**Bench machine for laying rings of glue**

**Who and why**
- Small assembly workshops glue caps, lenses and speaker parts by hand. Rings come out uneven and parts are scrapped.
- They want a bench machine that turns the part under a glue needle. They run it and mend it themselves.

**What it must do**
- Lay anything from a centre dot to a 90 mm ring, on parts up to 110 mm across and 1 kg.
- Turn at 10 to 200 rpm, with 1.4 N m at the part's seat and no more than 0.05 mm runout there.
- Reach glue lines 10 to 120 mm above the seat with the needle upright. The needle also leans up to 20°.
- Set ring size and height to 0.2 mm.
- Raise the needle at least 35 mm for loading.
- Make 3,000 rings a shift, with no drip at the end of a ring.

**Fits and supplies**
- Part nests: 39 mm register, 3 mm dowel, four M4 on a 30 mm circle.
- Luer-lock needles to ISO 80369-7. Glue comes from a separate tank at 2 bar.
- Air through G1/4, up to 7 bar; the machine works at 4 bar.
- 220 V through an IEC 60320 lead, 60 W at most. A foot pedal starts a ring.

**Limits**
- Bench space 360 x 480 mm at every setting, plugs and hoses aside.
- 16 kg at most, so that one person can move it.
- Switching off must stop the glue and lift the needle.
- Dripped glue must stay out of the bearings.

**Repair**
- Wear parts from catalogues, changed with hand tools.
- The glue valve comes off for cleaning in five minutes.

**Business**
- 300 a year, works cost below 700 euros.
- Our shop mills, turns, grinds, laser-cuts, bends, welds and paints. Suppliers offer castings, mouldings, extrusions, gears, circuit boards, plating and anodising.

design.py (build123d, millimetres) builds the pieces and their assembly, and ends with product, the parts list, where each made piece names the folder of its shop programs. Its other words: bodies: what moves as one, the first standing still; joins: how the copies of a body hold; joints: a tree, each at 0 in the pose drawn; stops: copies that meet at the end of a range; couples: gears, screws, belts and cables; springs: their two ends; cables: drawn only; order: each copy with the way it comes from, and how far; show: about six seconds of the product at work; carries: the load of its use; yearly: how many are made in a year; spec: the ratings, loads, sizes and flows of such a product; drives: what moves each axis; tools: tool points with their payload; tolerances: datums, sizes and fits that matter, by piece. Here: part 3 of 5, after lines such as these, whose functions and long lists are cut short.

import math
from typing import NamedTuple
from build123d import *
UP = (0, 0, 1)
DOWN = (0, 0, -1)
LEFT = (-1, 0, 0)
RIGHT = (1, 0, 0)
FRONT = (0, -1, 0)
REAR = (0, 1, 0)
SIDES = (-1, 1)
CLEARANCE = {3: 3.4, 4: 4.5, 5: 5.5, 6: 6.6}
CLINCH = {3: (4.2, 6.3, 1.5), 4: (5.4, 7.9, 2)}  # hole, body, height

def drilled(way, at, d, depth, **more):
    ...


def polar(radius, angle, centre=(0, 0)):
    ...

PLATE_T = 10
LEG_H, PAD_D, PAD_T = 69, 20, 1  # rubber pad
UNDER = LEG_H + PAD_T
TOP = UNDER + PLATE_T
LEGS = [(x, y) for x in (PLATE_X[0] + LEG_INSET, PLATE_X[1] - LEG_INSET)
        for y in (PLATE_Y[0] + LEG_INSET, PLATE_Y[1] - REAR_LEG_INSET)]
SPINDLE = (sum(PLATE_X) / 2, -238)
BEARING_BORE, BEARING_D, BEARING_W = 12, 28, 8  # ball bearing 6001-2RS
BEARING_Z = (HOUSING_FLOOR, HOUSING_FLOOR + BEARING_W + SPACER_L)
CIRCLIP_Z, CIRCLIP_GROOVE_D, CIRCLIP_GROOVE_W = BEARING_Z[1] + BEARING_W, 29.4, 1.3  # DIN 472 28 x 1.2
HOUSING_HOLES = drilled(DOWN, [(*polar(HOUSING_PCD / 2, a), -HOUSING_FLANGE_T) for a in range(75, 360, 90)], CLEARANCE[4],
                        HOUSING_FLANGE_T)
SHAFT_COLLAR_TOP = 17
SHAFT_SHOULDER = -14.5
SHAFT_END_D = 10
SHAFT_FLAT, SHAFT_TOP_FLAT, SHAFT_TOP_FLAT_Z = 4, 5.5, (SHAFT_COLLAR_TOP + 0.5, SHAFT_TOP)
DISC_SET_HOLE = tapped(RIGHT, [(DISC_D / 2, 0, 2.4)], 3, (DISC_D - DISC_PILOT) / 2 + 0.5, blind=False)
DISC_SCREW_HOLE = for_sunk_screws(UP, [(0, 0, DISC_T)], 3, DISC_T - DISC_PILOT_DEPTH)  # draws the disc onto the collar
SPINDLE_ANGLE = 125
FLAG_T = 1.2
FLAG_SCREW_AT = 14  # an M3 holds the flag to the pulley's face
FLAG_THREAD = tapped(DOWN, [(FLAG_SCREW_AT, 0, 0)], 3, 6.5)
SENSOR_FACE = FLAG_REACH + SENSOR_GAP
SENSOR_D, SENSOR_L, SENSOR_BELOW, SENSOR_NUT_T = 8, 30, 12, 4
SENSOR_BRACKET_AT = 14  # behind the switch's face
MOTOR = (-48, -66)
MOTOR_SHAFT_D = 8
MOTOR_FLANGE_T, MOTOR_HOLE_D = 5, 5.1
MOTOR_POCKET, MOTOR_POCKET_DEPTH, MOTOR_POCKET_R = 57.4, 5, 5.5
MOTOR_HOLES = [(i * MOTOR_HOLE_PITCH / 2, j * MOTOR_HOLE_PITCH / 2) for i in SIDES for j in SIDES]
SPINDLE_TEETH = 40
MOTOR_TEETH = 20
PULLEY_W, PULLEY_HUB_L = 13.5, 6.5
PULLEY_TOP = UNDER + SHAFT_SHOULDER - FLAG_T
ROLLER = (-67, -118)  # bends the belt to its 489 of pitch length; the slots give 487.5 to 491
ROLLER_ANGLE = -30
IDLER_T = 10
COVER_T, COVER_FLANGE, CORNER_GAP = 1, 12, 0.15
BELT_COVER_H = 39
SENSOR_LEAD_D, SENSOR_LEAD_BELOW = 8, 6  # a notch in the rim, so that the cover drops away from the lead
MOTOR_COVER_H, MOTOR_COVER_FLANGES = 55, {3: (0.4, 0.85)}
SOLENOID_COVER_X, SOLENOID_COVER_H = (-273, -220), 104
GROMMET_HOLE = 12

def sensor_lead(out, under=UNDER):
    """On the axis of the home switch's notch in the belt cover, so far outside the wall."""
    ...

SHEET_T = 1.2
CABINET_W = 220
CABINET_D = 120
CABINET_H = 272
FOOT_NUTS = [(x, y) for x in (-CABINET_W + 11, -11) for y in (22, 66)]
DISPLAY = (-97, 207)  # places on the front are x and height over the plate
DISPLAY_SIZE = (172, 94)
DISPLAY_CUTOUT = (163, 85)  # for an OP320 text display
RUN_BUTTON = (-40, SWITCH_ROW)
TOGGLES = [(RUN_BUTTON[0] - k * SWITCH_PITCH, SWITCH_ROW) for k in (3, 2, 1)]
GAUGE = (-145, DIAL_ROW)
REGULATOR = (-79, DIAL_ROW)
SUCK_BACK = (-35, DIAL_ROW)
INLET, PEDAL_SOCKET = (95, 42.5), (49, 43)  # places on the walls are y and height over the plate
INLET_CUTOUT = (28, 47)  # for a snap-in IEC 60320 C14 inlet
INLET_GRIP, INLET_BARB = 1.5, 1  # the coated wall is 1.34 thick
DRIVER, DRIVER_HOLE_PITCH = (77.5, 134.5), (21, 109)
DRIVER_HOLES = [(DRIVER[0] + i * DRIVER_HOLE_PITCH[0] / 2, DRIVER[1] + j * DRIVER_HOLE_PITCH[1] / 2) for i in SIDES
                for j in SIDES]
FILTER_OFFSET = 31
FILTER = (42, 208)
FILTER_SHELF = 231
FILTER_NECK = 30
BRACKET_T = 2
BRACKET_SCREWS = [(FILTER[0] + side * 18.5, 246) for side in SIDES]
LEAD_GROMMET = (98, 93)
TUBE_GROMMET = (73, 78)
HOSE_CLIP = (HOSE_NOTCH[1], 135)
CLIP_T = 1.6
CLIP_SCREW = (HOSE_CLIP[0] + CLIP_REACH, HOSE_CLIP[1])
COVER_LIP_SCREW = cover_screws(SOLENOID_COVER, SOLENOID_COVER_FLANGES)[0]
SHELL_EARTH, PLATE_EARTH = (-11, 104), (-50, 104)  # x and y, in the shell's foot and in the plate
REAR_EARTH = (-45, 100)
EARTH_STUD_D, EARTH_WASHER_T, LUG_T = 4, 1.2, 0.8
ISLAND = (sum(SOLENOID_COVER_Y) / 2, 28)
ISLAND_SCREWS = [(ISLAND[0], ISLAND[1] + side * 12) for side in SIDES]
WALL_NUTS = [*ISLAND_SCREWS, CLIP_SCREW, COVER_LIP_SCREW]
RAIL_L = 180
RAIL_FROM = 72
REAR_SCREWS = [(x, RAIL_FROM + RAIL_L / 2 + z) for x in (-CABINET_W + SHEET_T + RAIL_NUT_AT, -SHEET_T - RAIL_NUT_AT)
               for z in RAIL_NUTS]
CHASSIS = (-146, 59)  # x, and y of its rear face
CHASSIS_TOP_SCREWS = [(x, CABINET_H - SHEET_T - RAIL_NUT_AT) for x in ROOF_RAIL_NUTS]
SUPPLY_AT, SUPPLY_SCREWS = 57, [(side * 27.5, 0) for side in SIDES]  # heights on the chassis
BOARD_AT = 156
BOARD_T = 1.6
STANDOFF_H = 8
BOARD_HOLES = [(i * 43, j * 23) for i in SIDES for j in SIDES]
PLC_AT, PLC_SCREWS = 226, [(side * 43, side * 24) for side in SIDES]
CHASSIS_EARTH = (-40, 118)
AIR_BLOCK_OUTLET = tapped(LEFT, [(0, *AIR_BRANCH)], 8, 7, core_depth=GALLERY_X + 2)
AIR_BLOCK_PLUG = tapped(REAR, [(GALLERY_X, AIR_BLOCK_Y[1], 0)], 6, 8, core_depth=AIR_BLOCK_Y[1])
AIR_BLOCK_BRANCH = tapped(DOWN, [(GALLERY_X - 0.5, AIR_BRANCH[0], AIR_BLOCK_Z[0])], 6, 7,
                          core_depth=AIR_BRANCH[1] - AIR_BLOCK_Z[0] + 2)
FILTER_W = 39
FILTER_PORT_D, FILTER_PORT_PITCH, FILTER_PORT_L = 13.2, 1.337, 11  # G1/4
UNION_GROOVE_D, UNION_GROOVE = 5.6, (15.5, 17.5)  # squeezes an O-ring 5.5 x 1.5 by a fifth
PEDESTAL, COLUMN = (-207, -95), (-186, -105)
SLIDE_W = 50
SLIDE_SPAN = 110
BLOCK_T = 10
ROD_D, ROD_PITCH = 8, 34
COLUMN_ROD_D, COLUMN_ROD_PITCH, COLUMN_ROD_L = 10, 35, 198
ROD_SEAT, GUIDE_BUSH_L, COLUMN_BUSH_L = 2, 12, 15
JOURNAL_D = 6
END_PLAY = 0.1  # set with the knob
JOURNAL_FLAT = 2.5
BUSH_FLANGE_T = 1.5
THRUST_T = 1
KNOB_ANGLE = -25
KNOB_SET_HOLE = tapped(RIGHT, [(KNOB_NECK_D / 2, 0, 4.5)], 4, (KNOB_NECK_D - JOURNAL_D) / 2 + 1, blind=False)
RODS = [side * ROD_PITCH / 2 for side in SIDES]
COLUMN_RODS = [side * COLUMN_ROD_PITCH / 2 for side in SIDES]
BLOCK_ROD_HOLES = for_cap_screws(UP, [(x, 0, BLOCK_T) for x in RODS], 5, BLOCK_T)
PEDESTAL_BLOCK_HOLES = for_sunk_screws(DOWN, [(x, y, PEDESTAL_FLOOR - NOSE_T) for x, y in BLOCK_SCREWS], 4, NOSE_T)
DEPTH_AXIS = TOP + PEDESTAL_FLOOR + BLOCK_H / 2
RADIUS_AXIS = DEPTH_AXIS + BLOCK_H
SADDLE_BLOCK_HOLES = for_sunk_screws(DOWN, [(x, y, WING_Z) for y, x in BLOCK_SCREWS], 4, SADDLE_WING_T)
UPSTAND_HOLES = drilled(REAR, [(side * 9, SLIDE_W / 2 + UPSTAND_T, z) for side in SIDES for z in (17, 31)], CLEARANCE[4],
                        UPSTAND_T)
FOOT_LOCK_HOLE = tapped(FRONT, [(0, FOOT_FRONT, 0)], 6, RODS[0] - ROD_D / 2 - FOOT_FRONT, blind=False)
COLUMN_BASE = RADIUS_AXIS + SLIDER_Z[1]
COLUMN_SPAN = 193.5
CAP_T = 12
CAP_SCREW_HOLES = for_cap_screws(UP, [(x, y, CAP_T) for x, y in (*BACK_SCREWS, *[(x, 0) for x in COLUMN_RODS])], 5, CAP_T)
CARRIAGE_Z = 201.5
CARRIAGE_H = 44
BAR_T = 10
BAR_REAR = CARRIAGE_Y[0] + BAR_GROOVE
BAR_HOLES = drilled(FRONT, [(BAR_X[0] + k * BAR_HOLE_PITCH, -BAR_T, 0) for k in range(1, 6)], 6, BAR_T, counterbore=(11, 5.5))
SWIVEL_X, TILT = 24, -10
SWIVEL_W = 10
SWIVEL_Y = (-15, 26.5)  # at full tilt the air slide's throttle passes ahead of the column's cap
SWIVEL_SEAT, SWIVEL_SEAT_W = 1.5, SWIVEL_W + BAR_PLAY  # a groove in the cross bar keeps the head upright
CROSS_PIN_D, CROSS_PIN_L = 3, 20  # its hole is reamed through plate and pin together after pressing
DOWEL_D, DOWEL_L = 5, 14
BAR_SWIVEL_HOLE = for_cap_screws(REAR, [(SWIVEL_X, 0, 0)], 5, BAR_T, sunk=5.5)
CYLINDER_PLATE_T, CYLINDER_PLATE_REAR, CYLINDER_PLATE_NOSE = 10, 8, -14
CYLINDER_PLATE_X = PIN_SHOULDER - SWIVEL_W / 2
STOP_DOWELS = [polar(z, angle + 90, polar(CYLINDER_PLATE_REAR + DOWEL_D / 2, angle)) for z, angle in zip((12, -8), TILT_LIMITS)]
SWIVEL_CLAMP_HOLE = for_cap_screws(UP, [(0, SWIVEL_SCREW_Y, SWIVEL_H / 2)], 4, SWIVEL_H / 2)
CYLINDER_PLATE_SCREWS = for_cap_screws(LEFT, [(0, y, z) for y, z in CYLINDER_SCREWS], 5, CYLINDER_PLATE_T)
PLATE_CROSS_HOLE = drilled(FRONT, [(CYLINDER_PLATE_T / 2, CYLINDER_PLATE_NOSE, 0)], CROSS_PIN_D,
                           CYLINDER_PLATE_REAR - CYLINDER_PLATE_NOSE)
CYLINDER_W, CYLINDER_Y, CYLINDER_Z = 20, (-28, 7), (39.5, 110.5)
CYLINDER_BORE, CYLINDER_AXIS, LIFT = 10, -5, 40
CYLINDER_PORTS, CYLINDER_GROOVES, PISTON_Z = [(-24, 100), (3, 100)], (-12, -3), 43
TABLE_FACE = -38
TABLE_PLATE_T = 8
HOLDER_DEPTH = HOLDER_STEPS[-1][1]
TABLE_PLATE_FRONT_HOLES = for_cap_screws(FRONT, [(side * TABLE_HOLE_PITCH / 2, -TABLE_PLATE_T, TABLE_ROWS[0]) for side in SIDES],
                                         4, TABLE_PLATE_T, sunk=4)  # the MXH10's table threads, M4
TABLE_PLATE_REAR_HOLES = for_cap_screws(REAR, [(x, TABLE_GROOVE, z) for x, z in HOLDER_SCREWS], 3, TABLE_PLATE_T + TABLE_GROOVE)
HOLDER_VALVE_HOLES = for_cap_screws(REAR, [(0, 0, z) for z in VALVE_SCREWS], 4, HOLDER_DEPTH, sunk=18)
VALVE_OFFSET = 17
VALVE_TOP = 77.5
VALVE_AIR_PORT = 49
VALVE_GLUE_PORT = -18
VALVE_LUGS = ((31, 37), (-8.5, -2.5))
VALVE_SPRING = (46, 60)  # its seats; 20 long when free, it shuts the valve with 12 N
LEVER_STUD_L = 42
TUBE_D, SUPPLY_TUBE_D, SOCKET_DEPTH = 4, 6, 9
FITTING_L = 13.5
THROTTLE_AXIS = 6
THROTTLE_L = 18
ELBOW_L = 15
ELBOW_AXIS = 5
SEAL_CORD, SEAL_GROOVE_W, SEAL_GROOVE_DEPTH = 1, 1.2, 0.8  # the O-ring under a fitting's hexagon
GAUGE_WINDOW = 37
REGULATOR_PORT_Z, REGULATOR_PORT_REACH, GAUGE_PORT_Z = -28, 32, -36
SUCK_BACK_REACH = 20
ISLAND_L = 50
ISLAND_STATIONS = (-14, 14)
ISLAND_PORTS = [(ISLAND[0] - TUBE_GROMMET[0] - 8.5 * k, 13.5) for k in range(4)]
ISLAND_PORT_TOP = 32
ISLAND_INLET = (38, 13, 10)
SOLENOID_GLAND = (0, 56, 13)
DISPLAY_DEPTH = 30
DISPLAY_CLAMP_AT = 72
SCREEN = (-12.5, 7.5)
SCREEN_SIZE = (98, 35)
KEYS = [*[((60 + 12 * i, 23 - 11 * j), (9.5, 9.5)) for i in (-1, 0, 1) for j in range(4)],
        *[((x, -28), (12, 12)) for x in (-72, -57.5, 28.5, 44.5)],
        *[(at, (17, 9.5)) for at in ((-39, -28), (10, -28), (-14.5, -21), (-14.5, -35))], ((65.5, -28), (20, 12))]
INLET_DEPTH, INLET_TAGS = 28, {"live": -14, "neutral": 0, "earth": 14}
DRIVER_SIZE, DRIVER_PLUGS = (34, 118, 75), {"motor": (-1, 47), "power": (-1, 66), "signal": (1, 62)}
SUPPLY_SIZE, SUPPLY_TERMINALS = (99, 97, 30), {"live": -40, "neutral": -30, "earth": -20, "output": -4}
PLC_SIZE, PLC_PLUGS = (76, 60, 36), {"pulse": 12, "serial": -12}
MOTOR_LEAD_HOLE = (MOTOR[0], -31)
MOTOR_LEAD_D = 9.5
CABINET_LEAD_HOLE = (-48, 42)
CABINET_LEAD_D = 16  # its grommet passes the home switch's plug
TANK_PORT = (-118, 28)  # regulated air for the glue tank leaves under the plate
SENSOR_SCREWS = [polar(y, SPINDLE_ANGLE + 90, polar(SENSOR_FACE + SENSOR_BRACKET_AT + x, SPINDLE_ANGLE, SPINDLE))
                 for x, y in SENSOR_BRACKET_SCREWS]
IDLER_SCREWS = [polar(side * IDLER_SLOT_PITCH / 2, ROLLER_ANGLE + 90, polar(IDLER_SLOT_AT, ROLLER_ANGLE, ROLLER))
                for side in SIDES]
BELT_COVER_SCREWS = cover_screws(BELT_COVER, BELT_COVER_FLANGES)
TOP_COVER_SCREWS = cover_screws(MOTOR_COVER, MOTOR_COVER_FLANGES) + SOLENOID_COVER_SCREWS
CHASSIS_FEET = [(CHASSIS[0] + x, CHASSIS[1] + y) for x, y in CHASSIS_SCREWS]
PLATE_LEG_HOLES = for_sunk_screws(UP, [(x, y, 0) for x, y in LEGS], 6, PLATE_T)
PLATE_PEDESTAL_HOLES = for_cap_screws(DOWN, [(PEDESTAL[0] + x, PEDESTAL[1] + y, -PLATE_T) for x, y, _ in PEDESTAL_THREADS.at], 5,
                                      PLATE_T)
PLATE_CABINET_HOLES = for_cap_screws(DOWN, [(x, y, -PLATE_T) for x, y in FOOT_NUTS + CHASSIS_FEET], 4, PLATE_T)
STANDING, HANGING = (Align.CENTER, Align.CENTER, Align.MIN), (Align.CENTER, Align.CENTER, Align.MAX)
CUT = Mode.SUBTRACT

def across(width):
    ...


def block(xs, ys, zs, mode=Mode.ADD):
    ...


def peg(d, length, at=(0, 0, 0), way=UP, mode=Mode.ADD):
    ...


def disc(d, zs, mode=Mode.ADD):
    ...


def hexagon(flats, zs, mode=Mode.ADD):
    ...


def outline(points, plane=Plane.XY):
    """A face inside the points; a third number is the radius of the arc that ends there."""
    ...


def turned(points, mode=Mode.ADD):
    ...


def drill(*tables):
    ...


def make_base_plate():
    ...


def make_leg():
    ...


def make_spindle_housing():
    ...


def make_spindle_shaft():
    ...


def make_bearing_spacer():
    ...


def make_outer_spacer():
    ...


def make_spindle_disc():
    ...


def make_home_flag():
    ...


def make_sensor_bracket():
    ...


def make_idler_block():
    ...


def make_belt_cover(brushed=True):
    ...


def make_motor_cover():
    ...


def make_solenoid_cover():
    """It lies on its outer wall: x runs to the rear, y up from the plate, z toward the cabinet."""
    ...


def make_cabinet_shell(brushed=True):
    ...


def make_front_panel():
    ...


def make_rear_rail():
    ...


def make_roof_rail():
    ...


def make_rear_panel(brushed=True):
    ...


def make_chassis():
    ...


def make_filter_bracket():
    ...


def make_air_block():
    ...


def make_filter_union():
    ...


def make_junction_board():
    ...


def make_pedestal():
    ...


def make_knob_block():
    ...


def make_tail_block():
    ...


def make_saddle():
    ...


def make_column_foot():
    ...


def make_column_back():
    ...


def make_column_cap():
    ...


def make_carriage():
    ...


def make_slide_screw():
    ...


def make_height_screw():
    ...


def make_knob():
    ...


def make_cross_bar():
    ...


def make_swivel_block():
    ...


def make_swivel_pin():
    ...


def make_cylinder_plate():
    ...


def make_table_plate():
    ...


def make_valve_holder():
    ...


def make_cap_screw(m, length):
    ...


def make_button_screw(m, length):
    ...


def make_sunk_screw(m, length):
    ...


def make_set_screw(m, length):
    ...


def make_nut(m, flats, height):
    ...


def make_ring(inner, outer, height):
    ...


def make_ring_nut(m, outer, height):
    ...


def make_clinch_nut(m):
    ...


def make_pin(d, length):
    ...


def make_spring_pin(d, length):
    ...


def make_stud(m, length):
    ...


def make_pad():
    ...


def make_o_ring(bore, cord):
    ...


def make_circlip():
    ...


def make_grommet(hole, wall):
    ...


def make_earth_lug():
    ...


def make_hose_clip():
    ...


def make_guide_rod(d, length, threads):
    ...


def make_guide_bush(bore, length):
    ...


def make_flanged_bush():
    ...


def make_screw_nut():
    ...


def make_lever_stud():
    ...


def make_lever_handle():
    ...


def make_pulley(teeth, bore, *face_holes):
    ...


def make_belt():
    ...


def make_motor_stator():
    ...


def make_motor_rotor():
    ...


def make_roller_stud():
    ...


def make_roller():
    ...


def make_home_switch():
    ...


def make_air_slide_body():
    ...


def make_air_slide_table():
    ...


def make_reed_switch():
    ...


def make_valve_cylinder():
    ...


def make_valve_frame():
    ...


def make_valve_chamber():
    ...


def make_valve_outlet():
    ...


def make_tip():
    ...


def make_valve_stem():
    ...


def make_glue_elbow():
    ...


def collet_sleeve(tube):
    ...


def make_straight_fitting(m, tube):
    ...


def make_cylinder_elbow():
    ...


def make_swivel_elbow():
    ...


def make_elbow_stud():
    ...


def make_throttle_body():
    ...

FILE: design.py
def make_throttle_needle():
    with BuildPart() as needle:
        turned([(0, -4), (2.5, -4), (2.5, 0), (4.5, 0), (4.5, 0.5), (3, 0.5), (3, 11.5), (2, 11.5), (2, 20), (3.3, 20),
                (3.8, 20.5), (3.8, 24), (3.3, 24.5), (0, 24.5)])
        with Locations((0, 0, 20)), PolarLocations(4, 12):
            Cylinder(0.6, 4.5, align=STANDING, mode=CUT)
        hexagon(8, (11.5, 15))
        hexagon(7, (16, 18))
        disc(2.5, (-4, THROTTLE_AXIS + 1.5), CUT)
        peg(2.4, 4, (0, 0, THROTTLE_AXIS), REAR, CUT)
    return needle.part


def make_collet(tube, outer):
    with BuildPart() as collet:
        turned([*reversed(collet_sleeve(tube)), (tube / 2 + 1, 0), (tube / 2 + 1, 1), (outer / 2, 1), (outer / 2, 2),
                (outer / 2 - 1, 2.8), (tube / 2, 2.8)])
    return collet.part


# ================================================================ Bought units: air supply
def make_filter_head():
    shelf = FILTER_SHELF - FILTER[1]
    with BuildPart() as head:
        block(across(FILTER_W), across(FILTER_W), (-23, shelf))
        chamfer(head.edges().filter_by(Axis.Z), 4)
        disc(FILTER_NECK, (shelf, shelf + 10))
        turned([(0, shelf + 10), (11, shelf + 10), (13.5, shelf + 12), (13.2, shelf + 34), (11.5, shelf + 36.5),
                (0, shelf + 36.5)])
        with Locations((0, 0, shelf + 13)), PolarLocations(14, 16):
            Cylinder(1.3, 24, align=STANDING, mode=CUT)
        for way in (LEFT, RIGHT):
            peg(FILTER_PORT_D, FILTER_PORT_L, Vector(way) * FILTER_W / 2, -Vector(way), CUT)
        peg(8, 8, (0, -19.5, 0), REAR, CUT)
        peg(5, 39, (-19.5, 0, 0), RIGHT, CUT)
        peg(3, 19.5, (0, -19.5, 0), REAR, CUT)
        disc(6, (-23, 0), CUT)
    return head.part


def make_filter_bowl():
    with BuildPart() as bowl:
        turned([(16, -23), (16, -88), (8, -96, 8), (4, -96), (4, -102), (0, -102), (0, -94), (8, -94), (14, -88, -6), (14, -23)])
    return bowl.part


def gauge_room():
    turned([(0, 8), (GAUGE_WINDOW / 2 - 1, 8), (GAUGE_WINDOW / 2 - 1, 6.5), (GAUGE_WINDOW / 2, 6.5), (GAUGE_WINDOW / 2, 1),
            (0, 1)], CUT)


def make_panel_gauge_case():
    with BuildPart() as case:
        turned([(0, 8), (19.5, 8), (21.5, 6, 2), (21.5, 0), (19.5, 0), (19.5, -22), (5, -22), (5, -41), (0, -41)])
        peg(8, 14, (0, 0, -36), RIGHT)
        peg(4, 9, (14, 0, -36), LEFT, CUT)
        gauge_room()
    return case.part


def make_filter_gauge_case():
    with BuildPart() as case:
        turned([(0, 8), (19, 8), (20, 7), (20, -10), (6, -10), (6, -14), (4, -14), (4, -20), (0, -20)])
        gauge_room()
    return case.part


def make_gauge_dial():
    with BuildPart() as dial:
        disc(GAUGE_WINDOW, (1, 1.6))
        with BuildSketch(Plane.XY.offset(1.6)):
            with PolarLocations(14.5, 21, -45, 270, endpoint=True):
                Rectangle(2, 0.4)
            with PolarLocations(13, 6, -45, 270, endpoint=True):
                Rectangle(3, 0.6)
        extrude(amount=-0.2, mode=CUT)
    return dial.part


def make_gauge_pointer():
    with BuildPart() as pointer:
        disc(4, (1.6, 3.4))
        extrude(outline([polar(15, 224), polar(15, 226), polar(8, 35), polar(8, 55)], Plane.XY.offset(2.6)), 0.4, dir=UP)
    return pointer.part


def make_gauge_lens():
    with BuildPart() as lens:
        disc(GAUGE_WINDOW, (5.5, 6.5))
    return lens.part


def make_regulator():
    with BuildPart() as regulator:
        block(across(40), across(40), (-44, -SHEET_T))
        chamfer(regulator.edges().filter_by(Axis.Z), 4)
        turned([(0, -SHEET_T), (15, -SHEET_T), (15, 11), (12, 11), (12, 14), (13.5, 15), (13, 38), (11.5, 40), (0, 40)])
        with Locations((0, 0, 17)), PolarLocations(13.9, 16):
            Cylinder(1.3, 24, align=STANDING, mode=CUT)
        for way, z, tube in ((REAR, REGULATOR_PORT_Z, 6), (FRONT, REGULATOR_PORT_Z, 6), (LEFT, GAUGE_PORT_Z, 4)):
            peg(2 * tube, REGULATOR_PORT_REACH, (0, 0, z), way)
        peg(6, 2 * REGULATOR_PORT_REACH, (0, -REGULATOR_PORT_REACH, REGULATOR_PORT_Z), REAR, CUT)
        peg(4, REGULATOR_PORT_REACH, (0, 0, GAUGE_PORT_Z), LEFT, CUT)
        disc(5, (GAUGE_PORT_Z - 2, REGULATOR_PORT_Z), CUT)
    return regulator.part


def make_suck_back_valve():
    with BuildPart() as valve:
        block(across(18), across(18), (-36, -SHEET_T))
        turned([(0, -SHEET_T), (7, -SHEET_T), (7, 2.5), (6.3, 2.5), (6.3, 5.5), (5.5, 6.3), (0, 6.3)])
        for d, mode in ((9, Mode.ADD), (TUBE_D, CUT)):
            peg(d, 2 * SUCK_BACK_REACH, (0, -SUCK_BACK_REACH, REGULATOR_PORT_Z), REAR, mode)
    return valve.part


def make_island_manifold():
    with BuildPart() as manifold:
        block(across(ISLAND_L), across(40), (0, 20))
        for x, z in ISLAND_PORTS:
            peg(8, 12, (x, 20, z), REAR)
            peg(TUBE_D, SOCKET_DEPTH, (x, ISLAND_PORT_TOP, z), FRONT, CUT)
        x, y, z = ISLAND_INLET
        peg(10, x + 6 - ISLAND_L / 2, (ISLAND_L / 2, y, z), RIGHT)
        peg(9.8, ELBOW_L, ISLAND_INLET, REAR)
        peg(6, 10, (x, y + ELBOW_L, z), FRONT, CUT)
        for throttle_y in (0, -y):
            peg(9, 10, (ISLAND_L / 2, throttle_y, z), RIGHT)
        drill(drilled(UP, [(ISLAND[0] - y, z - ISLAND[1], 20) for y, z in ISLAND_SCREWS], CLEARANCE[4], 20))
    return manifold.part


def make_solenoid_valve():
    with BuildPart() as valve:
        block(across(18), (-20, 32), (0, 25))
        block(across(22), (32, SOLENOID_GLAND[1] - 4), (0, 27))
        peg(10, 4, SOLENOID_GLAND, FRONT)
    return valve.part


# ================================================================ Bought units: controls
def make_display_case():
    width, height = DISPLAY_SIZE
    with BuildPart() as case:
        Box(width, height, 4, align=STANDING)
        chamfer(case.edges().group_by(Axis.Z)[-1], 2)
        block(across(width - 8), across(height - 8), (3, 4), CUT)
        Box(DISPLAY_CUTOUT[0] - 1, DISPLAY_CUTOUT[1] - 1, DISPLAY_DEPTH, align=HANGING)
        block(across(30), (-30, -18), (-DISPLAY_DEPTH - 8, -DISPLAY_DEPTH))
        with Locations((*SCREEN, 3)):
            Box(*SCREEN_SIZE, 3, align=HANGING, mode=CUT)
        for side in SIDES:
            peg(4, 10, (side * DISPLAY_CLAMP_AT, 0, -DISPLAY_DEPTH), mode=CUT)
    return case.part


def make_display_keypad():
    with BuildPart() as keypad:
        with BuildSketch(Plane.XY.offset(3)):
            Rectangle(DISPLAY_SIZE[0] - 8.4, DISPLAY_SIZE[1] - 8.4)
            with Locations(SCREEN):
                Rectangle(*SCREEN_SIZE, mode=CUT)
        extrude(amount=0.5)
        with BuildSketch(Plane.XY.offset(3.5)):
            for at, size in KEYS:
                with Locations(at):
                    RectangleRounded(*size, 1.5)
        extrude(amount=1, taper=40)
    return keypad.part


def make_display_screen():
    with BuildPart() as screen:
        with Locations(SCREEN):
            Box(*SCREEN_SIZE, 2.5, align=STANDING)
    return screen.part


def make_display_clamp():
    with BuildPart() as clamp:
        block((-7, 13), across(24), (-2, 0))
        block((11, 13), across(24), (0, DISPLAY_DEPTH - SHEET_T))
        disc(CLEARANCE[4], (-2, 0), CUT)
    return clamp.part


def make_toggle_switch():
    with BuildPart() as switch:
        block(across(8), across(13), (-13, -3))
        block(across(2), across(10), (-18, -13))
        hexagon(8, (-3, -SHEET_T))
        disc(6, (-SHEET_T, 6))
        with Locations(Pos(0, 0, 4) * Rot(12, 0, 0)):
            Cone(1.3, 1.7, 11, align=STANDING)
            with Locations((0, 0, 11)):
                Sphere(1.75)
    return switch.part


def make_button_body():
    with BuildPart() as body:
        Box(14, 14, 5, align=STANDING)
        chamfer(body.edges().group_by(Axis.Z)[-1], 0.6)
        block(across(9.6), across(9.6), (2, 5), CUT)
        disc(12, (-16, 0))
        block(across(2), across(8), (-21, -16))
    return body.part


def make_button_cap():
    with BuildPart() as cap:
        block(across(9.5), across(9.5), (2, 8.5))
        chamfer(cap.edges().group_by(Axis.Z)[-1], 0.5)
    return cap.part


def make_pedal_socket():
    with BuildPart() as socket:
        turned([(0, 1), (6.3, 1), (6.3, 8), (7.7, 8), (8, 7.7), (8, 2), (9.5, 2), (9.5, 0), (8, 0), (8, -9), (5, -9), (5, -14),
                (0, -14)])  # GX16
        for side in SIDES:
            peg(2, 6, (side * 3, 0, 1))
    return socket.part

def make_mains_inlet():
    width, height = (size - 0.4 for size in INLET_CUTOUT)
    with BuildPart() as inlet:
        with BuildSketch():
            RectangleRounded(31, 50, 2)
        extrude(amount=2.5)
        Box(width, height, INLET_DEPTH - 5, align=HANGING)
        for side in SIDES:
            barb = [(side * height / 2, -INLET_GRIP), (side * (height / 2 + INLET_BARB), -INLET_GRIP), (side * height / 2, -7)]
            extrude(outline(barb, Plane.YZ), 4, both=True)
        for y in INLET_TAGS.values():
            block(across(6), (y - 2, y + 2), (-INLET_DEPTH, 5 - INLET_DEPTH))
        extrude(outline([(-12, 5), (12, 5), (12, 16), (7, 21), (-7, 21), (-12, 16)], Plane.XY.offset(2.5)), 16, dir=DOWN,
                mode=CUT)  # IEC 60320 C14
        for x, y in ((-7, 11), (7, 11), (0, 15)):
            block((x - 1, x + 1), (y - 2, y + 2), (-13.5, -1))
        block(across(22), (-5, 2.5), (2, 2.5), CUT)
        block(across(18), (-20, -9), (-3, 2.5), CUT)
    return inlet.part


def make_mains_rocker():
    with BuildPart() as rocker:
        extrude(outline([(-8.8, -3), (8.8, -3), (8.8, 2.8), (0, 3.2), (-8.8, 5.5)], Plane.XZ.offset(9.2)), 10.6, dir=FRONT)
    return rocker.part


def make_stepper_driver():
    width, height, depth = DRIVER_SIZE
    with BuildPart() as driver:
        Box(width, height, depth, align=HANGING)
        with Locations((width / 2, 0, -depth / 2 - 3)), GridLocations(0, 9, 1, 12):
            Box(14, 6, depth - 6, mode=CUT)
        for (end, out), length in zip(DRIVER_PLUGS.values(), (22, 12, 22)):
            block((-12, -2), (end * height / 2, end * (height / 2 + 8)), (-out - length / 2, -out + length / 2))
        for y, z in DRIVER_HOLES:
            peg(3, 6, (y - DRIVER[0], z - DRIVER[1], 0), DOWN, CUT)
    return driver.part


def make_power_supply():
    width, height, depth = SUPPLY_SIZE
    with BuildPart() as supply:
        Box(width, height, depth, align=STANDING)
        block(across(width), (height / 2 - 14, height / 2), (8, depth), CUT)
        block((-46, 6), (height / 2 - 14, height / 2), (8, 24))
        with Locations((0, -8, depth)), GridLocations(9, 22, 10, 3):
            Box(3, 16, 2, mode=CUT)
        for x, y in SUPPLY_SCREWS:
            peg(3, 3.5, (x, y, 0), mode=CUT)  # screws may enter 3
    return supply.part


def make_plc():
    width, height, depth = PLC_SIZE
    with BuildPart() as plc:
        Box(width + 20, height, 3, align=STANDING)
        Box(width, height, depth, align=STANDING)
        block(across(28), (-height / 2 - 6, -height / 2), (22, 32))
        for y in PLC_PLUGS.values():
            block((-width / 2 - 6, -width / 2), (y - 8, y + 8), (22, 32))
        drill(drilled(UP, [(x, y, 3) for x, y in PLC_SCREWS], CLEARANCE[3], 3))
    return plc.part


# ================================================================ Places
def facing(at, way):
    """A place whose z points along way; on an upright face its y points up."""
    return Location(Plane(at, Vector(UP).cross(Vector(way)) if abs(Vector(way).Z) < 0.99 else RIGHT, way))


def heads(place, holes):
    """Where the screws of these holes bear."""
    sunk = holes.counterbore[1] if holes.counterbore else 0
    return [place * facing(at, holes.way) * Pos(0, 0, -sunk) for at in holes.at]


def on_front(at):
    return facing((at[0], 0, TOP + at[1]), FRONT)


def on_right(at):
    return facing((0, at[0], TOP + at[1]), RIGHT)


def on_left(at):
    return facing((-CABINET_W, at[0], TOP + at[1]), LEFT)


def on_rear(at):
    return facing((at[0], CABINET_D, TOP + at[1]), REAR)


def on_chassis(height, x=0):
    return facing((CHASSIS[0] + x, CHASSIS[1], TOP + height), REAR)


def behind(sheets=1):
    return Pos(0, 0, -sheets * SHEET_T) * Rot(0, 180, 0)


ON_PLATE = Pos(0, 0, TOP)
AT_HOUSING = Pos(*SPINDLE, UNDER)
AT_SPINDLE = AT_HOUSING * Rot(0, 0, SPINDLE_ANGLE)
AT_DISC = AT_SPINDLE * Pos(0, 0, SHAFT_COLLAR_TOP)
AT_SENSOR = AT_SPINDLE * facing((SENSOR_FACE, 0, -SENSOR_BELOW), RIGHT)
AT_SENSOR_BRACKET = AT_SPINDLE * Pos(SENSOR_FACE + SENSOR_BRACKET_AT, 0, 0)
AT_MOTOR = Pos(*MOTOR, TOP - MOTOR_POCKET_DEPTH)
AT_SPINDLE_PULLEY = Pos(*SPINDLE, PULLEY_TOP) * Rot(0, 0, SPINDLE_ANGLE) * Rot(180, 0, 0)
AT_MOTOR_PULLEY = Pos(*MOTOR, PULLEY_TOP - PULLEY_W)
AT_ROLLER = Pos(*ROLLER, UNDER - IDLER_T)
AT_PEDESTAL = Pos(*PEDESTAL, TOP)
AT_SADDLE = Pos(PEDESTAL[0], COLUMN[1], DEPTH_AXIS)
AT_FOOT = Pos(*COLUMN, RADIUS_AXIS)
AT_CAP = Pos(*COLUMN, COLUMN_BASE + COLUMN_SPAN)
AT_CARRIAGE = Pos(*COLUMN, CARRIAGE_Z)
AT_BAR = AT_CARRIAGE * Pos(0, BAR_REAR, 0)
SLIDE_CENTRES = [Vector(*PEDESTAL, DEPTH_AXIS), Vector(PEDESTAL[0], COLUMN[1], RADIUS_AXIS)]
KNOB_ENDS = [facing(centre + Vector(way) * SLIDE_SPAN / 2, way) for centre, way in zip(SLIDE_CENTRES, (FRONT, LEFT))]
TAIL_ENDS = [facing(centre + Vector(way) * SLIDE_SPAN / 2, way) for centre, way in zip(SLIDE_CENTRES, (REAR, RIGHT))]
SCREW_ENDS = [*KNOB_ENDS, AT_CAP * Rot(0, 0, KNOB_ANGLE)]
AT_WASHERS = [end * Pos(0, 0, wall) for end, wall in zip(SCREW_ENDS, (BLOCK_T, BLOCK_T, CAP_T))]
AT_KNOBS = [washer * Pos(0, 0, THRUST_T) for washer in AT_WASHERS]
AT_SHOULDER = Pos(0, 0, -BUSH_FLANGE_T - END_PLAY)
SLIDER_FACES = [place * facing(Vector(way) * half, way) for place, half, ways in
                ((AT_SADDLE, SLIDE_W / 2, (FRONT, REAR)), (AT_FOOT, SLIDE_W / 2, (LEFT, RIGHT)),
                 (AT_CARRIAGE, CARRIAGE_H / 2, (DOWN, UP))) for way in ways]
AT_LEVER = AT_SADDLE * facing((RODS[1] + ROD_D / 2, 0, 0), RIGHT)
AT_SWIVEL = AT_BAR * Pos(SWIVEL_X, SWIVEL_SEAT - BAR_T - SWIVEL_Y[1], 0)
AT_HEAD = AT_SWIVEL * Rot(TILT, 0, 0)
AT_CYLINDER_PLATE = AT_HEAD * Pos(CYLINDER_PLATE_X, 0, 0)
AT_SLIDE = AT_CYLINDER_PLATE * Pos(CYLINDER_PLATE_T + CYLINDER_W / 2, 0, 0)
AT_TABLE_PLATE = AT_SLIDE * Pos(0, TABLE_FACE, 0)
AT_HOLDER = AT_TABLE_PLATE * Pos(0, -TABLE_PLATE_T, 0)
AT_VALVE = AT_HOLDER * Pos(0, -HOLDER_DEPTH - VALVE_OFFSET, 0)
AT_PORTS = [AT_SLIDE * facing((-CYLINDER_W / 2, y, z), LEFT) for y, z in CYLINDER_PORTS]
AT_THROTTLES = [AT_PORTS[0], AT_VALVE * facing((0, -12.5, VALVE_AIR_PORT), FRONT)]
AT_VALVE_FITTING = AT_VALVE * Pos(0, 0, VALVE_TOP)
AT_REEDS = [AT_SLIDE * Pos(-CYLINDER_W / 2 + 1.8, y, z) for y, z in zip(CYLINDER_GROOVES, (PISTON_Z - 3, PISTON_Z - 3 + LIFT))]
AT_FILTER = Pos(-CABINET_W - FILTER_OFFSET, FILTER[0], TOP + FILTER[1])
AT_UNION = AT_FILTER * facing((FILTER_W / 2, 0, 0), RIGHT)
AT_GAUGES = [on_front(GAUGE), AT_FILTER * facing((0, -33.5, 0), FRONT)]
AT_AIR_BLOCK = Pos(SHEET_T - CABINET_W, FILTER[0], TOP + FILTER[1])
AT_WALL_ELBOW = heads(AT_AIR_BLOCK, AIR_BLOCK_OUTLET)[0] * Rot(0, 0, 180)
AT_BRANCH = heads(AT_AIR_BLOCK, AIR_BLOCK_BRANCH)[0]
AT_DRIVER = on_right(DRIVER) * Pos(0, 0, -SHEET_T)
AT_BOARD = on_chassis(BOARD_AT) * Pos(0, 0, STANDOFF_H - SHEET_T)
AT_RAILS = [Pos(x, CABINET_D - SHEET_T, TOP + RAIL_FROM + RAIL_L / 2) * Rot(0, turn, 0)
            for x, turn in ((SHEET_T - CABINET_W, 0), (-SHEET_T, 180))]
AT_ROOF_RAIL = Location(Plane((CHASSIS[0], CHASSIS[1] - SHEET_T, TOP + CABINET_H - SHEET_T), DOWN, RIGHT))
AT_CHASSIS_TOP = [on_chassis(z, x) for x, z in CHASSIS_TOP_SCREWS]
AT_CLAMPS = [on_front(DISPLAY) * Rot(0, 0, turn) * Pos(DISPLAY_CLAMP_AT, 0, -DISPLAY_DEPTH) for turn in (0, 180)]
AT_EARTHS = [on_chassis(CHASSIS_EARTH[1], CHASSIS_EARTH[0]) * Rot(0, 0, -90), Pos(*SHELL_EARTH, TOP + SHEET_T),
             on_rear(REAR_EARTH) * behind(), Pos(*PLATE_EARTH, TOP) * Rot(0, 0, -90)]
AT_LUGS = [*[place * Pos(0, 0, EARTH_WASHER_T) for place in AT_EARTHS],
           *[AT_EARTHS[k] * Pos(0, 0, EARTH_WASHER_T + LUG_T) * Rot(0, 0, turn) for k, turn in ((1, -90), (3, 90))]]
AT_TANK_ELBOWS = [Pos(*TANK_PORT, TOP) * Rot(0, 0, -90), facing((*TANK_PORT, UNDER), DOWN) * Rot(0, 0, 180)]
AT_ELBOWS = [AT_WALL_ELBOW, *AT_TANK_ELBOWS]
AT_SEAL = Pos(0, 0, SEAL_GROOVE_DEPTH / 2)
AT_SOLENOIDS = [on_left(ISLAND) * Pos(x, 0, 20) for x in ISLAND_STATIONS]

if __name__ == "__main__":
    m3x6, m4x6, m4x10_button = make_button_screw(3, 6), make_button_screw(4, 6), make_button_screw(4, 10)
    m4x10, m5x12, m5x16 = make_cap_screw(4, 10), make_cap_screw(5, 12), make_cap_screw(5, 16)
    leg, pad, knob, flanged_bush = make_leg(), make_pad(), make_knob(), make_flanged_bush()
    assembly = Compound(children=[
        ON_PLATE * make_base_plate(),  # Base plate-1
        *[Pos(x, y, UNDER) * leg for x, y in LEGS],  # Leg
        *[Pos(x, y, PAD_T) * pad for x, y in LEGS],  # Foot pad
        *[place * make_sunk_screw(6, 20) for place in heads(ON_PLATE, PLATE_LEG_HOLES)],  # Leg screw

        AT_HOUSING * make_spindle_housing(),  # Spindle housing-1
        *[place * m4x10_button for place in heads(AT_HOUSING, HOUSING_HOLES)],  # Housing screw
        AT_SPINDLE * make_spindle_shaft(),  # Spindle shaft-1
        *[AT_SPINDLE * Pos(0, 0, z) * make_ring(BEARING_BORE, 17.1, BEARING_W) for z in BEARING_Z],  # Bearing inner ring
        *[AT_HOUSING * Pos(0, 0, z) * make_ring(17.2, BEARING_D, BEARING_W) for z in BEARING_Z],  # Bearing outer ring
        AT_SPINDLE * Pos(0, 0, BEARING_Z[0] + BEARING_W) * make_bearing_spacer(),  # Bearing spacer-1
        AT_HOUSING * Pos(0, 0, BEARING_Z[0] + BEARING_W) * make_outer_spacer(),  # Outer spacer-1
        AT_HOUSING * Pos(0, 0, CIRCLIP_Z + 0.05) * make_circlip(),  # Circlip-1
        AT_SPINDLE * Pos(0, 0, BEARING_Z[0] - 6) * make_nut(12, 18, 6),  # Spindle nut, thread lock-1
        AT_DISC * make_spindle_disc(),  # Spindle disc-1
        heads(AT_DISC, DISC_SCREW_HOLE)[0] * make_sunk_screw(3, 10),  # Disc screw, thread lock-1
        AT_DISC * facing((SHAFT_TOP_FLAT + 8, 0, DISC_SET_HOLE.at[0][2]), RIGHT) * make_set_screw(3, 8),  # Disc set screw, thread lock-1
        AT_SPINDLE * Pos(0, 0, SHAFT_SHOULDER - FLAG_T) * make_home_flag(),  # Home flag-1
        AT_SPINDLE * Pos(FLAG_SCREW_AT, 0, SHAFT_SHOULDER) * m3x6,  # Flag screw, thread lock-1
        AT_SENSOR * make_home_switch(),  # Home switch-1
        AT_SENSOR_BRACKET * make_sensor_bracket(),  # Sensor bracket-1
        *[AT_SENSOR * Pos(0, 0, SENSOR_BRACKET_AT + z) * make_nut(SENSOR_D, 13, SENSOR_NUT_T) for z in (-SENSOR_NUT_T, FLAG_T)],  # Home switch nut
        *[facing((x, y, UNDER - FLAG_T), DOWN) * m4x6 for x, y in SENSOR_SCREWS],  # Home switch screw
        AT_SPINDLE_PULLEY * make_pulley(SPINDLE_TEETH, SHAFT_END_D, FLAG_THREAD),  # Spindle pulley-1
        AT_MOTOR * make_motor_stator(),  # Motor stator-1
        AT_MOTOR * make_motor_rotor(),  # Motor rotor-1
        *[AT_MOTOR * Pos(x, y, MOTOR_FLANGE_T) * m4x10 for x, y in MOTOR_HOLES],  # Motor screw, thread lock
        AT_MOTOR_PULLEY * make_pulley(MOTOR_TEETH, MOTOR_SHAFT_D),  # Motor pulley-1
        *[place * facing((flat + 6, 0, PULLEY_W + PULLEY_HUB_L / 2), RIGHT) * make_set_screw(4, 6)
          for place, flat in ((AT_SPINDLE_PULLEY, SHAFT_FLAT), (AT_MOTOR_PULLEY, MOTOR_SHAFT_D / 2 - 0.5))],  # Pulley set screw, thread lock
        Pos(0, 0, PULLEY_TOP - PULLEY_W / 2) * make_belt(),  # Belt-1
        Pos(*ROLLER, UNDER) * Rot(0, 0, ROLLER_ANGLE) * make_idler_block(),  # Idler block-1
        *[facing((x, y, UNDER - IDLER_T), DOWN) * make_ring(4.3, 9, 0.8) for x, y in IDLER_SCREWS],  # Idler washer
        *[facing((x, y, UNDER - IDLER_T - 0.8), DOWN) * make_cap_screw(4, 16) for x, y in IDLER_SCREWS],  # Idler screw
        AT_ROLLER * make_roller_stud(),  # Roller stud, thread lock-1
        AT_ROLLER * make_roller(),  # Tension roller-1
        Pos(0, 0, UNDER - BELT_COVER_H) * make_belt_cover(),  # Belt cover-1
        *[facing((x, y, UNDER - COVER_T), DOWN) * m4x6 for x, y in BELT_COVER_SCREWS],  # Belt cover screw
        Pos(0, 0, TOP + MOTOR_COVER_H) * make_motor_cover(),  # Motor cover-1
        Location(Plane((SOLENOID_COVER_X[0], 0, TOP), REAR, RIGHT)) * make_solenoid_cover(),  # Solenoid cover-1
        *[Pos(x, y, TOP + COVER_T) * m4x6 for x, y in TOP_COVER_SCREWS],  # Cover screw
        on_left(COVER_LIP_SCREW) * Pos(0, 0, COVER_T) * m4x6,  # Cover lip screw-1

        AT_PEDESTAL * make_pedestal(),  # Pedestal-1
        *[place * m5x16 for place in heads(ON_PLATE, PLATE_PEDESTAL_HOLES)],  # Pedestal screw
        *[end * make_knob_block() for end in KNOB_ENDS],  # Knob block
        *[end * make_tail_block() for end in TAIL_ENDS],  # Tail block
        *[place * make_sunk_screw(4, 14) for place in heads(AT_PEDESTAL, PEDESTAL_BLOCK_HOLES) + heads(AT_SADDLE, SADDLE_BLOCK_HOLES)],  # Block screw
        *[end * Pos(x, 0, ROD_SEAT) * make_guide_rod(ROD_D, SLIDE_SPAN + 2 * ROD_SEAT, 2) for end in KNOB_ENDS for x in RODS],  # Slide rod
        *[place * m5x12 for end in KNOB_ENDS + TAIL_ENDS for place in heads(end, BLOCK_ROD_HOLES)],  # Rod screw
        *[end * flanged_bush for end in (*SCREW_ENDS, *TAIL_ENDS, facing((*COLUMN, COLUMN_BASE), DOWN))],  # Flanged bush
        *[end * AT_SHOULDER * make_slide_screw() for end in KNOB_ENDS],  # Slide screw
        SCREW_ENDS[2] * AT_SHOULDER * make_height_screw(),  # Height screw-1
        *[place * make_ring(JOURNAL_D + 0.2, 12, THRUST_T) for place in AT_WASHERS],  # Thrust washer
        *[place * knob for place in AT_KNOBS],  # Knob
        *[place * facing((JOURNAL_FLAT + 6, 0, KNOB_SET_HOLE.at[0][2]), RIGHT) * make_set_screw(4, 6) for place in AT_KNOBS],  # Knob set screw, thread lock
        *[face * make_screw_nut() for face in SLIDER_FACES[::2]],  # Screw nut, thread lock
        *[face * Pos(x, 0, 0) * make_guide_bush(ROD_D, GUIDE_BUSH_L) for face in SLIDER_FACES[:4] for x in RODS],  # Slide bush
        *[face * Pos(x, 0, 0) * make_guide_bush(COLUMN_ROD_D, COLUMN_BUSH_L) for face in SLIDER_FACES[4:] for x in COLUMN_RODS],  # Column bush
        AT_SADDLE * make_saddle(),  # Saddle-1
        AT_LEVER * make_lever_stud(),  # Clamp lever stud-1
        AT_LEVER * Pos(0, 0, LEVER_STUD_L) * make_lever_handle(),  # Clamp lever handle-1
        AT_FOOT * make_column_foot(),  # Column foot-1
        heads(AT_FOOT, FOOT_LOCK_HOLE)[0] * make_set_screw(6, 5),  # Radius lock screw-1
        Pos(*COLUMN, COLUMN_BASE) * make_column_back(),  # Column back-1
        *[place * make_cap_screw(4, 14) for place in heads(AT_FOOT, UPSTAND_HOLES)],  # Column screw
        AT_CAP * make_column_cap(),  # Column cap-1
        *[place * m5x16 for place in heads(AT_CAP, CAP_SCREW_HOLES)],  # Column cap screw
        *[AT_CAP * Pos(x, 0, ROD_SEAT) * make_guide_rod(COLUMN_ROD_D, COLUMN_ROD_L, 1) for x in COLUMN_RODS],  # Column rod
        AT_CARRIAGE * make_carriage(),  # Carriage-1
        AT_CARRIAGE * facing((COLUMN_RODS[0] - COLUMN_ROD_D / 2 - 12, 0, 0), LEFT) * make_set_screw(5, 12),  # Height lock screw-1

        AT_BAR * make_cross_bar(),  # Cross bar-1
        heads(AT_BAR, BAR_HOLES)[-1] * m5x12,  # Bar screw-1
        heads(AT_BAR, BAR_SWIVEL_HOLE)[0] * m5x12,  # Swivel screw, thread lock-1
        AT_SWIVEL * make_swivel_block(),  # Swivel block-1
        heads(AT_SWIVEL, SWIVEL_CLAMP_HOLE)[0] * make_cap_screw(4, 16),  # Swivel clamp screw-1
        *[AT_SWIVEL * facing((-SWIVEL_W / 2, y, z), RIGHT) * make_pin(DOWEL_D, DOWEL_L) for y, z in STOP_DOWELS],  # Stop dowel
        AT_HEAD * Location(Plane((-SWIVEL_W / 2, 0, 0), FRONT, RIGHT)) * make_swivel_pin(),  # Swivel pin-1
        AT_CYLINDER_PLATE * make_cylinder_plate(),  # Cylinder plate-1
        heads(AT_CYLINDER_PLATE, PLATE_CROSS_HOLE)[0] * Pos(0, 0, -1) * make_spring_pin(CROSS_PIN_D, CROSS_PIN_L),  # Cross pin-1
        *[place * m5x12 for place in heads(AT_CYLINDER_PLATE, CYLINDER_PLATE_SCREWS)],  # Cylinder screw, thread lock
        AT_SLIDE * make_air_slide_body(),  # Air slide body-1
        AT_SLIDE * make_air_slide_table(),  # Air slide table-1
        *[place * make_reed_switch() for place in AT_REEDS],  # Reed switch
        AT_PORTS[1] * make_cylinder_elbow(),  # Cylinder elbow-1
        AT_PORTS[1] * facing((0, ELBOW_L, ELBOW_AXIS), REAR) * make_collet(TUBE_D, 8),  # Cylinder elbow collet-1
        *[place * make_throttle_body() for place in AT_THROTTLES],  # Throttle body
        *[place * make_throttle_needle() for place in AT_THROTTLES],  # Throttle needle
        *[place * facing((0, THROTTLE_L, THROTTLE_AXIS), REAR) * make_collet(TUBE_D, 12) for place in AT_THROTTLES],  # Throttle collet
        AT_TABLE_PLATE * make_table_plate(),  # Table plate-1
        *[place * m4x10 for place in heads(AT_TABLE_PLATE, TABLE_PLATE_FRONT_HOLES)],  # Table screw, thread lock
        AT_HOLDER * make_valve_holder(),  # Valve holder-1
        *[place * make_cap_screw(3, 12) for place in heads(AT_TABLE_PLATE, TABLE_PLATE_REAR_HOLES)],  # Holder screw, thread lock
        *[place * make_cap_screw(4, 20) for place in heads(AT_HOLDER, HOLDER_VALVE_HOLES)],  # Valve screw, thread lock
        AT_VALVE * make_valve_frame(),  # Valve frame-1
        AT_VALVE * make_valve_cylinder(),  # Valve cylinder-1
        *[AT_VALVE * Pos(0, 0, z) * make_nut(12, 17, 5) for z in (VALVE_LUGS[0][0] - 5, VALVE_LUGS[1][1])],  # Valve nut
        AT_VALVE * make_valve_chamber(),  # Valve chamber-1
        AT_VALVE * make_valve_outlet(),  # Valve outlet-1
        AT_VALVE * make_valve_stem(),  # Valve stem-1
        AT_VALVE * Pos(0, 0, VALVE_SPRING[0]) * make_ring(10, 12, VALVE_SPRING[1] - VALVE_SPRING[0]),  # Valve spring-1
        AT_VALVE * Pos(0, 0, VALVE_SPRING[1] + 3.5) * make_o_ring(13.2, 1.5),  # Piston seal-1
        AT_VALVE * Pos(0, 0, -10) * make_ring(2.5, 7, 5),  # Stem packing-1
        AT_VALVE * make_tip(),  # Dispensing tip-1
        AT_VALVE * Pos(10, 0, VALVE_GLUE_PORT) * make_glue_elbow(),  # Glue elbow-1
        AT_VALVE_FITTING * make_straight_fitting(8, TUBE_D),  # Valve fitting-1
        AT_VALVE_FITTING * AT_SEAL * make_o_ring(8, SEAL_CORD),  # Valve fitting seal-1
        AT_VALVE_FITTING * Pos(0, 0, FITTING_L) * make_collet(TUBE_D, 10),  # Valve fitting collet-1

        ON_PLATE * make_cabinet_shell(),  # Cabinet shell-1
        ON_PLATE * make_front_panel(),  # Front panel-1
        *[place * make_rear_rail() for place in AT_RAILS],  # Rear rail
        AT_ROOF_RAIL * make_roof_rail(),  # Roof rail-1
        ON_PLATE * Pos(0, CABINET_D, 0) * make_rear_panel(),  # Rear panel-1
        *[Pos(x, y, TOP + SHEET_T) * make_clinch_nut(4) for x, y in FOOT_NUTS],  # Foot clinch nut
        *[on_left(at) * behind() * make_clinch_nut(4) for at in WALL_NUTS],  # Wall clinch nut
        *[place * behind(2) * make_clinch_nut(3) for place in (*map(on_rear, REAR_SCREWS), *AT_CHASSIS_TOP)],  # Rail clinch nut
        *[place * m4x10 for place in heads(ON_PLATE, PLATE_CABINET_HOLES)[:4]],  # Cabinet screw
        *[on_rear(at) * m3x6 for at in REAR_SCREWS],  # Rear panel screw
        on_front(DISPLAY) * make_display_case(),  # Display case-1
        on_front(DISPLAY) * make_display_keypad(),  # Display keypad-1
        on_front(DISPLAY) * make_display_screen(),  # Display screen-1
        *[place * make_display_clamp() for place in AT_CLAMPS],  # Display clamp
        *[place * facing((0, 0, -2), DOWN) * m4x10_button for place in AT_CLAMPS],  # Display screw
        *[on_front(at) * make_toggle_switch() for at in TOGGLES],  # Toggle switch
        *[on_front(at) * make_nut(6, 10, 3.2) for at in TOGGLES],  # Toggle nut
        on_front(RUN_BUTTON) * make_button_body(),  # Run button-1
        on_front(RUN_BUTTON) * make_button_cap(),  # Run button cap-1
        on_front(RUN_BUTTON) * behind() * make_nut(12, 18, 6),  # Panel nut-1
        AT_GAUGES[0] * make_panel_gauge_case(),  # Panel gauge case-1
        AT_GAUGES[0] * behind() * make_ring_nut(39, 48, 6),  # Gauge ring nut-1
        AT_GAUGES[1] * make_filter_gauge_case(),  # Filter gauge case-1
        *[place * make_gauge_dial() for place in AT_GAUGES],  # Gauge dial
        *[place * make_gauge_pointer() for place in AT_GAUGES],  # Gauge pointer
        *[place * make_gauge_lens() for place in AT_GAUGES],  # Gauge lens
        on_front(REGULATOR) * make_regulator(),  # Pressure regulator-1
        on_front(REGULATOR) * make_ring_nut(30, 36, 7),  # Regulator ring nut-1
        on_front(SUCK_BACK) * make_suck_back_valve(),  # Suck-back adjuster-1
        on_front(SUCK_BACK) * make_ring(14, 17, 2.5),  # Adjuster ring nut-1
        on_right(PEDAL_SOCKET) * make_pedal_socket(),  # Pedal socket-1
        on_right(PEDAL_SOCKET) * behind() * make_nut(16, 19, 3),  # Socket nut-1
        on_right(INLET) * make_mains_inlet(),  # Mains inlet-1
        on_right(INLET) * make_mains_rocker(),  # Mains switch rocker-1
        AT_DRIVER * make_stepper_driver(),  # Stepper driver-1
        *[on_right(at) * m3x6 for at in DRIVER_HOLES],  # Driver screw

        Pos(*CHASSIS, TOP) * make_chassis(),  # Chassis-1
        *[Pos(x, y, TOP + SHEET_T) * make_clinch_nut(4) for x, y in CHASSIS_FEET],  # Chassis clinch nut
        *[place * m4x10 for place in heads(ON_PLATE, PLATE_CABINET_HOLES)[4:]],  # Chassis screw
        *[place * m3x6 for place in AT_CHASSIS_TOP],  # Chassis top screw
        on_chassis(SUPPLY_AT) * make_power_supply(),  # Power supply-1
        *[on_chassis(SUPPLY_AT) * Pos(x, y, 0) * behind() * make_button_screw(3, 4) for x, y in SUPPLY_SCREWS],  # Supply screw
        *[on_chassis(BOARD_AT) * Pos(x, y, -SHEET_T) * make_ring(3, CLINCH[3][0], STANDOFF_H) for x, y in BOARD_HOLES],  # Standoff
        AT_BOARD * make_junction_board(),  # Junction board-1
        *[AT_BOARD * Pos(x, y, BOARD_T) * m3x6 for x, y in BOARD_HOLES],  # Board screw
        on_chassis(PLC_AT) * make_plc(),  # PLC-1
        *[on_chassis(PLC_AT) * Pos(x, y, 0) * behind() * make_clinch_nut(3) for x, y in PLC_SCREWS],  # PLC clinch nut
        *[on_chassis(PLC_AT) * Pos(x, y, 3) * m3x6 for x, y in PLC_SCREWS],  # PLC screw
        *[place * Pos(0, 0, -SHEET_T) * make_stud(4, 10) for place in AT_EARTHS[:3]],  # Earth stud
        *[place * make_ring(4.3, 8, EARTH_WASHER_T) for place in AT_EARTHS],  # Earth washer
        *[place * make_earth_lug() for place in AT_LUGS],  # Earth lug

        *[AT_LUGS[k] * Pos(0, 0, LUG_T) * make_nut(4, 7, 3.2) for k in (0, 4, 2)],  # Earth nut
        AT_LUGS[5] * Pos(0, 0, LUG_T) * make_button_screw(4, 8),  # Earth screw-1

        AT_AIR_BLOCK * make_air_block(),  # Air block-1
        heads(AT_AIR_BLOCK, AIR_BLOCK_PLUG)[0] * make_set_screw(6, 6),  # Gallery plug, thread sealant-1
        AT_BRANCH * make_straight_fitting(6, SUPPLY_TUBE_D),  # Branch fitting-1
        AT_BRANCH * AT_SEAL * make_o_ring(6, SEAL_CORD),  # Branch fitting seal-1
        AT_WALL_ELBOW * make_swivel_elbow(),  # Wall elbow-1
        *[place * make_elbow_stud() for place in AT_ELBOWS],  # Elbow stud
        *[place * AT_SEAL * make_o_ring(8, SEAL_CORD) for place in AT_ELBOWS],  # Elbow seal
        Pos(-CABINET_W, FILTER[0], TOP + FILTER_SHELF) * make_filter_bracket(),  # Filter bracket-1
        *[on_left(at) * Pos(0, 0, BRACKET_T) * make_ring(5.3, 10, 1) for at in BRACKET_SCREWS],  # Bracket washer
        *[on_left(at) * Pos(0, 0, BRACKET_T + 1) * m5x12 for at in BRACKET_SCREWS],  # Bracket screw
        AT_FILTER * make_filter_head(),  # Filter head-1
        AT_FILTER * make_filter_bowl(),  # Filter bowl-1
        AT_FILTER * Pos(0, 0, -103) * make_ring_nut(8, 11, 7),  # Filter drain-1
        AT_FILTER * Pos(0, 0, -45) * make_ring(6, 14, 22),  # Filter element-1
        AT_UNION * make_filter_union(),  # Filter union-1
        AT_UNION * Pos(0, 0, sum(UNION_GROOVE) / 2) * make_o_ring(5.5, 1.5),  # Union seal-1
        AT_FILTER * Pos(0, 0, FILTER_SHELF - FILTER[1] + BRACKET_T) * make_ring_nut(FILTER_NECK, 36, 7.5),  # Filter ring nut-1
        on_left(ISLAND) * make_island_manifold(),  # Solenoid manifold-1
        *[place * make_solenoid_valve() for place in AT_SOLENOIDS],  # Solenoid valve
        *[on_left(at) * Pos(0, 0, 20) * make_cap_screw(4, 25) for at in ISLAND_SCREWS],  # Manifold screw
        *[on_left(at) * make_grommet(GROMMET_HOLE, SHEET_T) for at in (LEAD_GROMMET, TUBE_GROMMET)],  # Wall grommet
        on_left(HOSE_CLIP) * make_hose_clip(),  # Hose clip-1
        on_left(CLIP_SCREW) * Pos(0, 0, CLIP_T) * m4x6,  # Clip screw-1
        *[place * make_swivel_elbow() for place in AT_TANK_ELBOWS],  # Tank air elbow
        Pos(*MOTOR_LEAD_HOLE, TOP) * make_grommet(MOTOR_LEAD_D, PLATE_T),  # Motor lead grommet-1
        Pos(*CABINET_LEAD_HOLE, TOP) * make_grommet(CABINET_LEAD_D, PLATE_T),  # Cabinet lead grommet-1
        facing(sensor_lead(0), sensor_lead(1) - sensor_lead(0)) * make_grommet(SENSOR_LEAD_D, COVER_T),  # Sensor lead grommet-1
    ])


# ================================================================ Product
def spot(place, *at):
    return [round(v, 3) for v in (place * Pos(*at)).position]


def aim(place, way):
    return [round(v, 6) for v in (place * Pos(way)).position - place.position]


def copies(name, *numbers):
    return [f"{name}-{k}" for k in numbers]


def each(name, count):
    return copies(name, *range(1, count + 1))


def one(*names):
    return [f"{name}-1" for name in names]


def made(name, material, finish, **more):
    return {name: {"folder": name.lower().replace(" ", "_"), "material": material, "finish": finish, **more}}


def bought(what, finish, *names, **more):
    return {name: {"bought": what, **({"finish": finish} if finish else {}), **more} for name in names}


def thread(male, d, pitch, start, end):
    start, end = ([0, 0, p] if isinstance(p, (int, float)) else list(p) for p in (start, end))
    return {"male": male, "d": d, "pitch": pitch, "from": start, "to": end}


def hub_thread(bore):
    return thread(False, 4, 0.7, (bore / 2 + 6, 0, HUB_THREAD_Z), (bore / 2, 0, HUB_THREAD_Z))


def put(names, way=None, travel=30):
    return {"put": names, **({} if way is None else {"from": list(way), "travel": travel})}


ALUMINIUM, SHEET_STEEL, STAINLESS = "aluminium 6061-T6", "steel DC01", "stainless steel 303"
PLATED = "nickel"
SILVER = "aluminium"
WHITE = "#eeeeee paint"
BLACK = "black plastic"
BLUE = "#2850f0 plastic"
STEPPER = "two-phase stepper motor NEMA 23, 57 x 56, shaft 8 x 32, 1.2 N m, 2.8 A, 24 V"
AIR_SLIDE = "compact air slide cylinder MXH10-40, bore 10, stroke 40, 0.4 MPa"
GLUE_VALVE = "suck-back dispensing valve, air cylinder bore 16, 0.4 MPa"
THROTTLE = "exhaust throttle elbow M5, push-in"
SWIVEL_ELBOW = "push-in swivel elbow M8 with O-ring, for 6 mm tube"
VALVE_FITTING, BRANCH_FITTING = "push-in fitting M8 with O-ring, for 4 mm tube", "push-in fitting M6 with O-ring, for 6 mm tube"
DISPLAY_UNIT = "text display with keypad OP320, 24 V 4 W"
GAUGE_UNIT = "pressure gauge 40 mm, 0 to 1 MPa"
FILTER_UNIT = "air filter-regulator AFR2000, G1/4"
ISLAND_UNIT = "valve island, two 5/2 solenoid valves 24 V 2.5 W with exhaust throttles"
INLET_UNIT = "mains inlet IEC C14 with fuse 2 A and rocker switch, 250 V, snap-in 1.5 mm"
HUB_THREAD_Z = PULLEY_W + PULLEY_HUB_L / 2

PIECES = {}
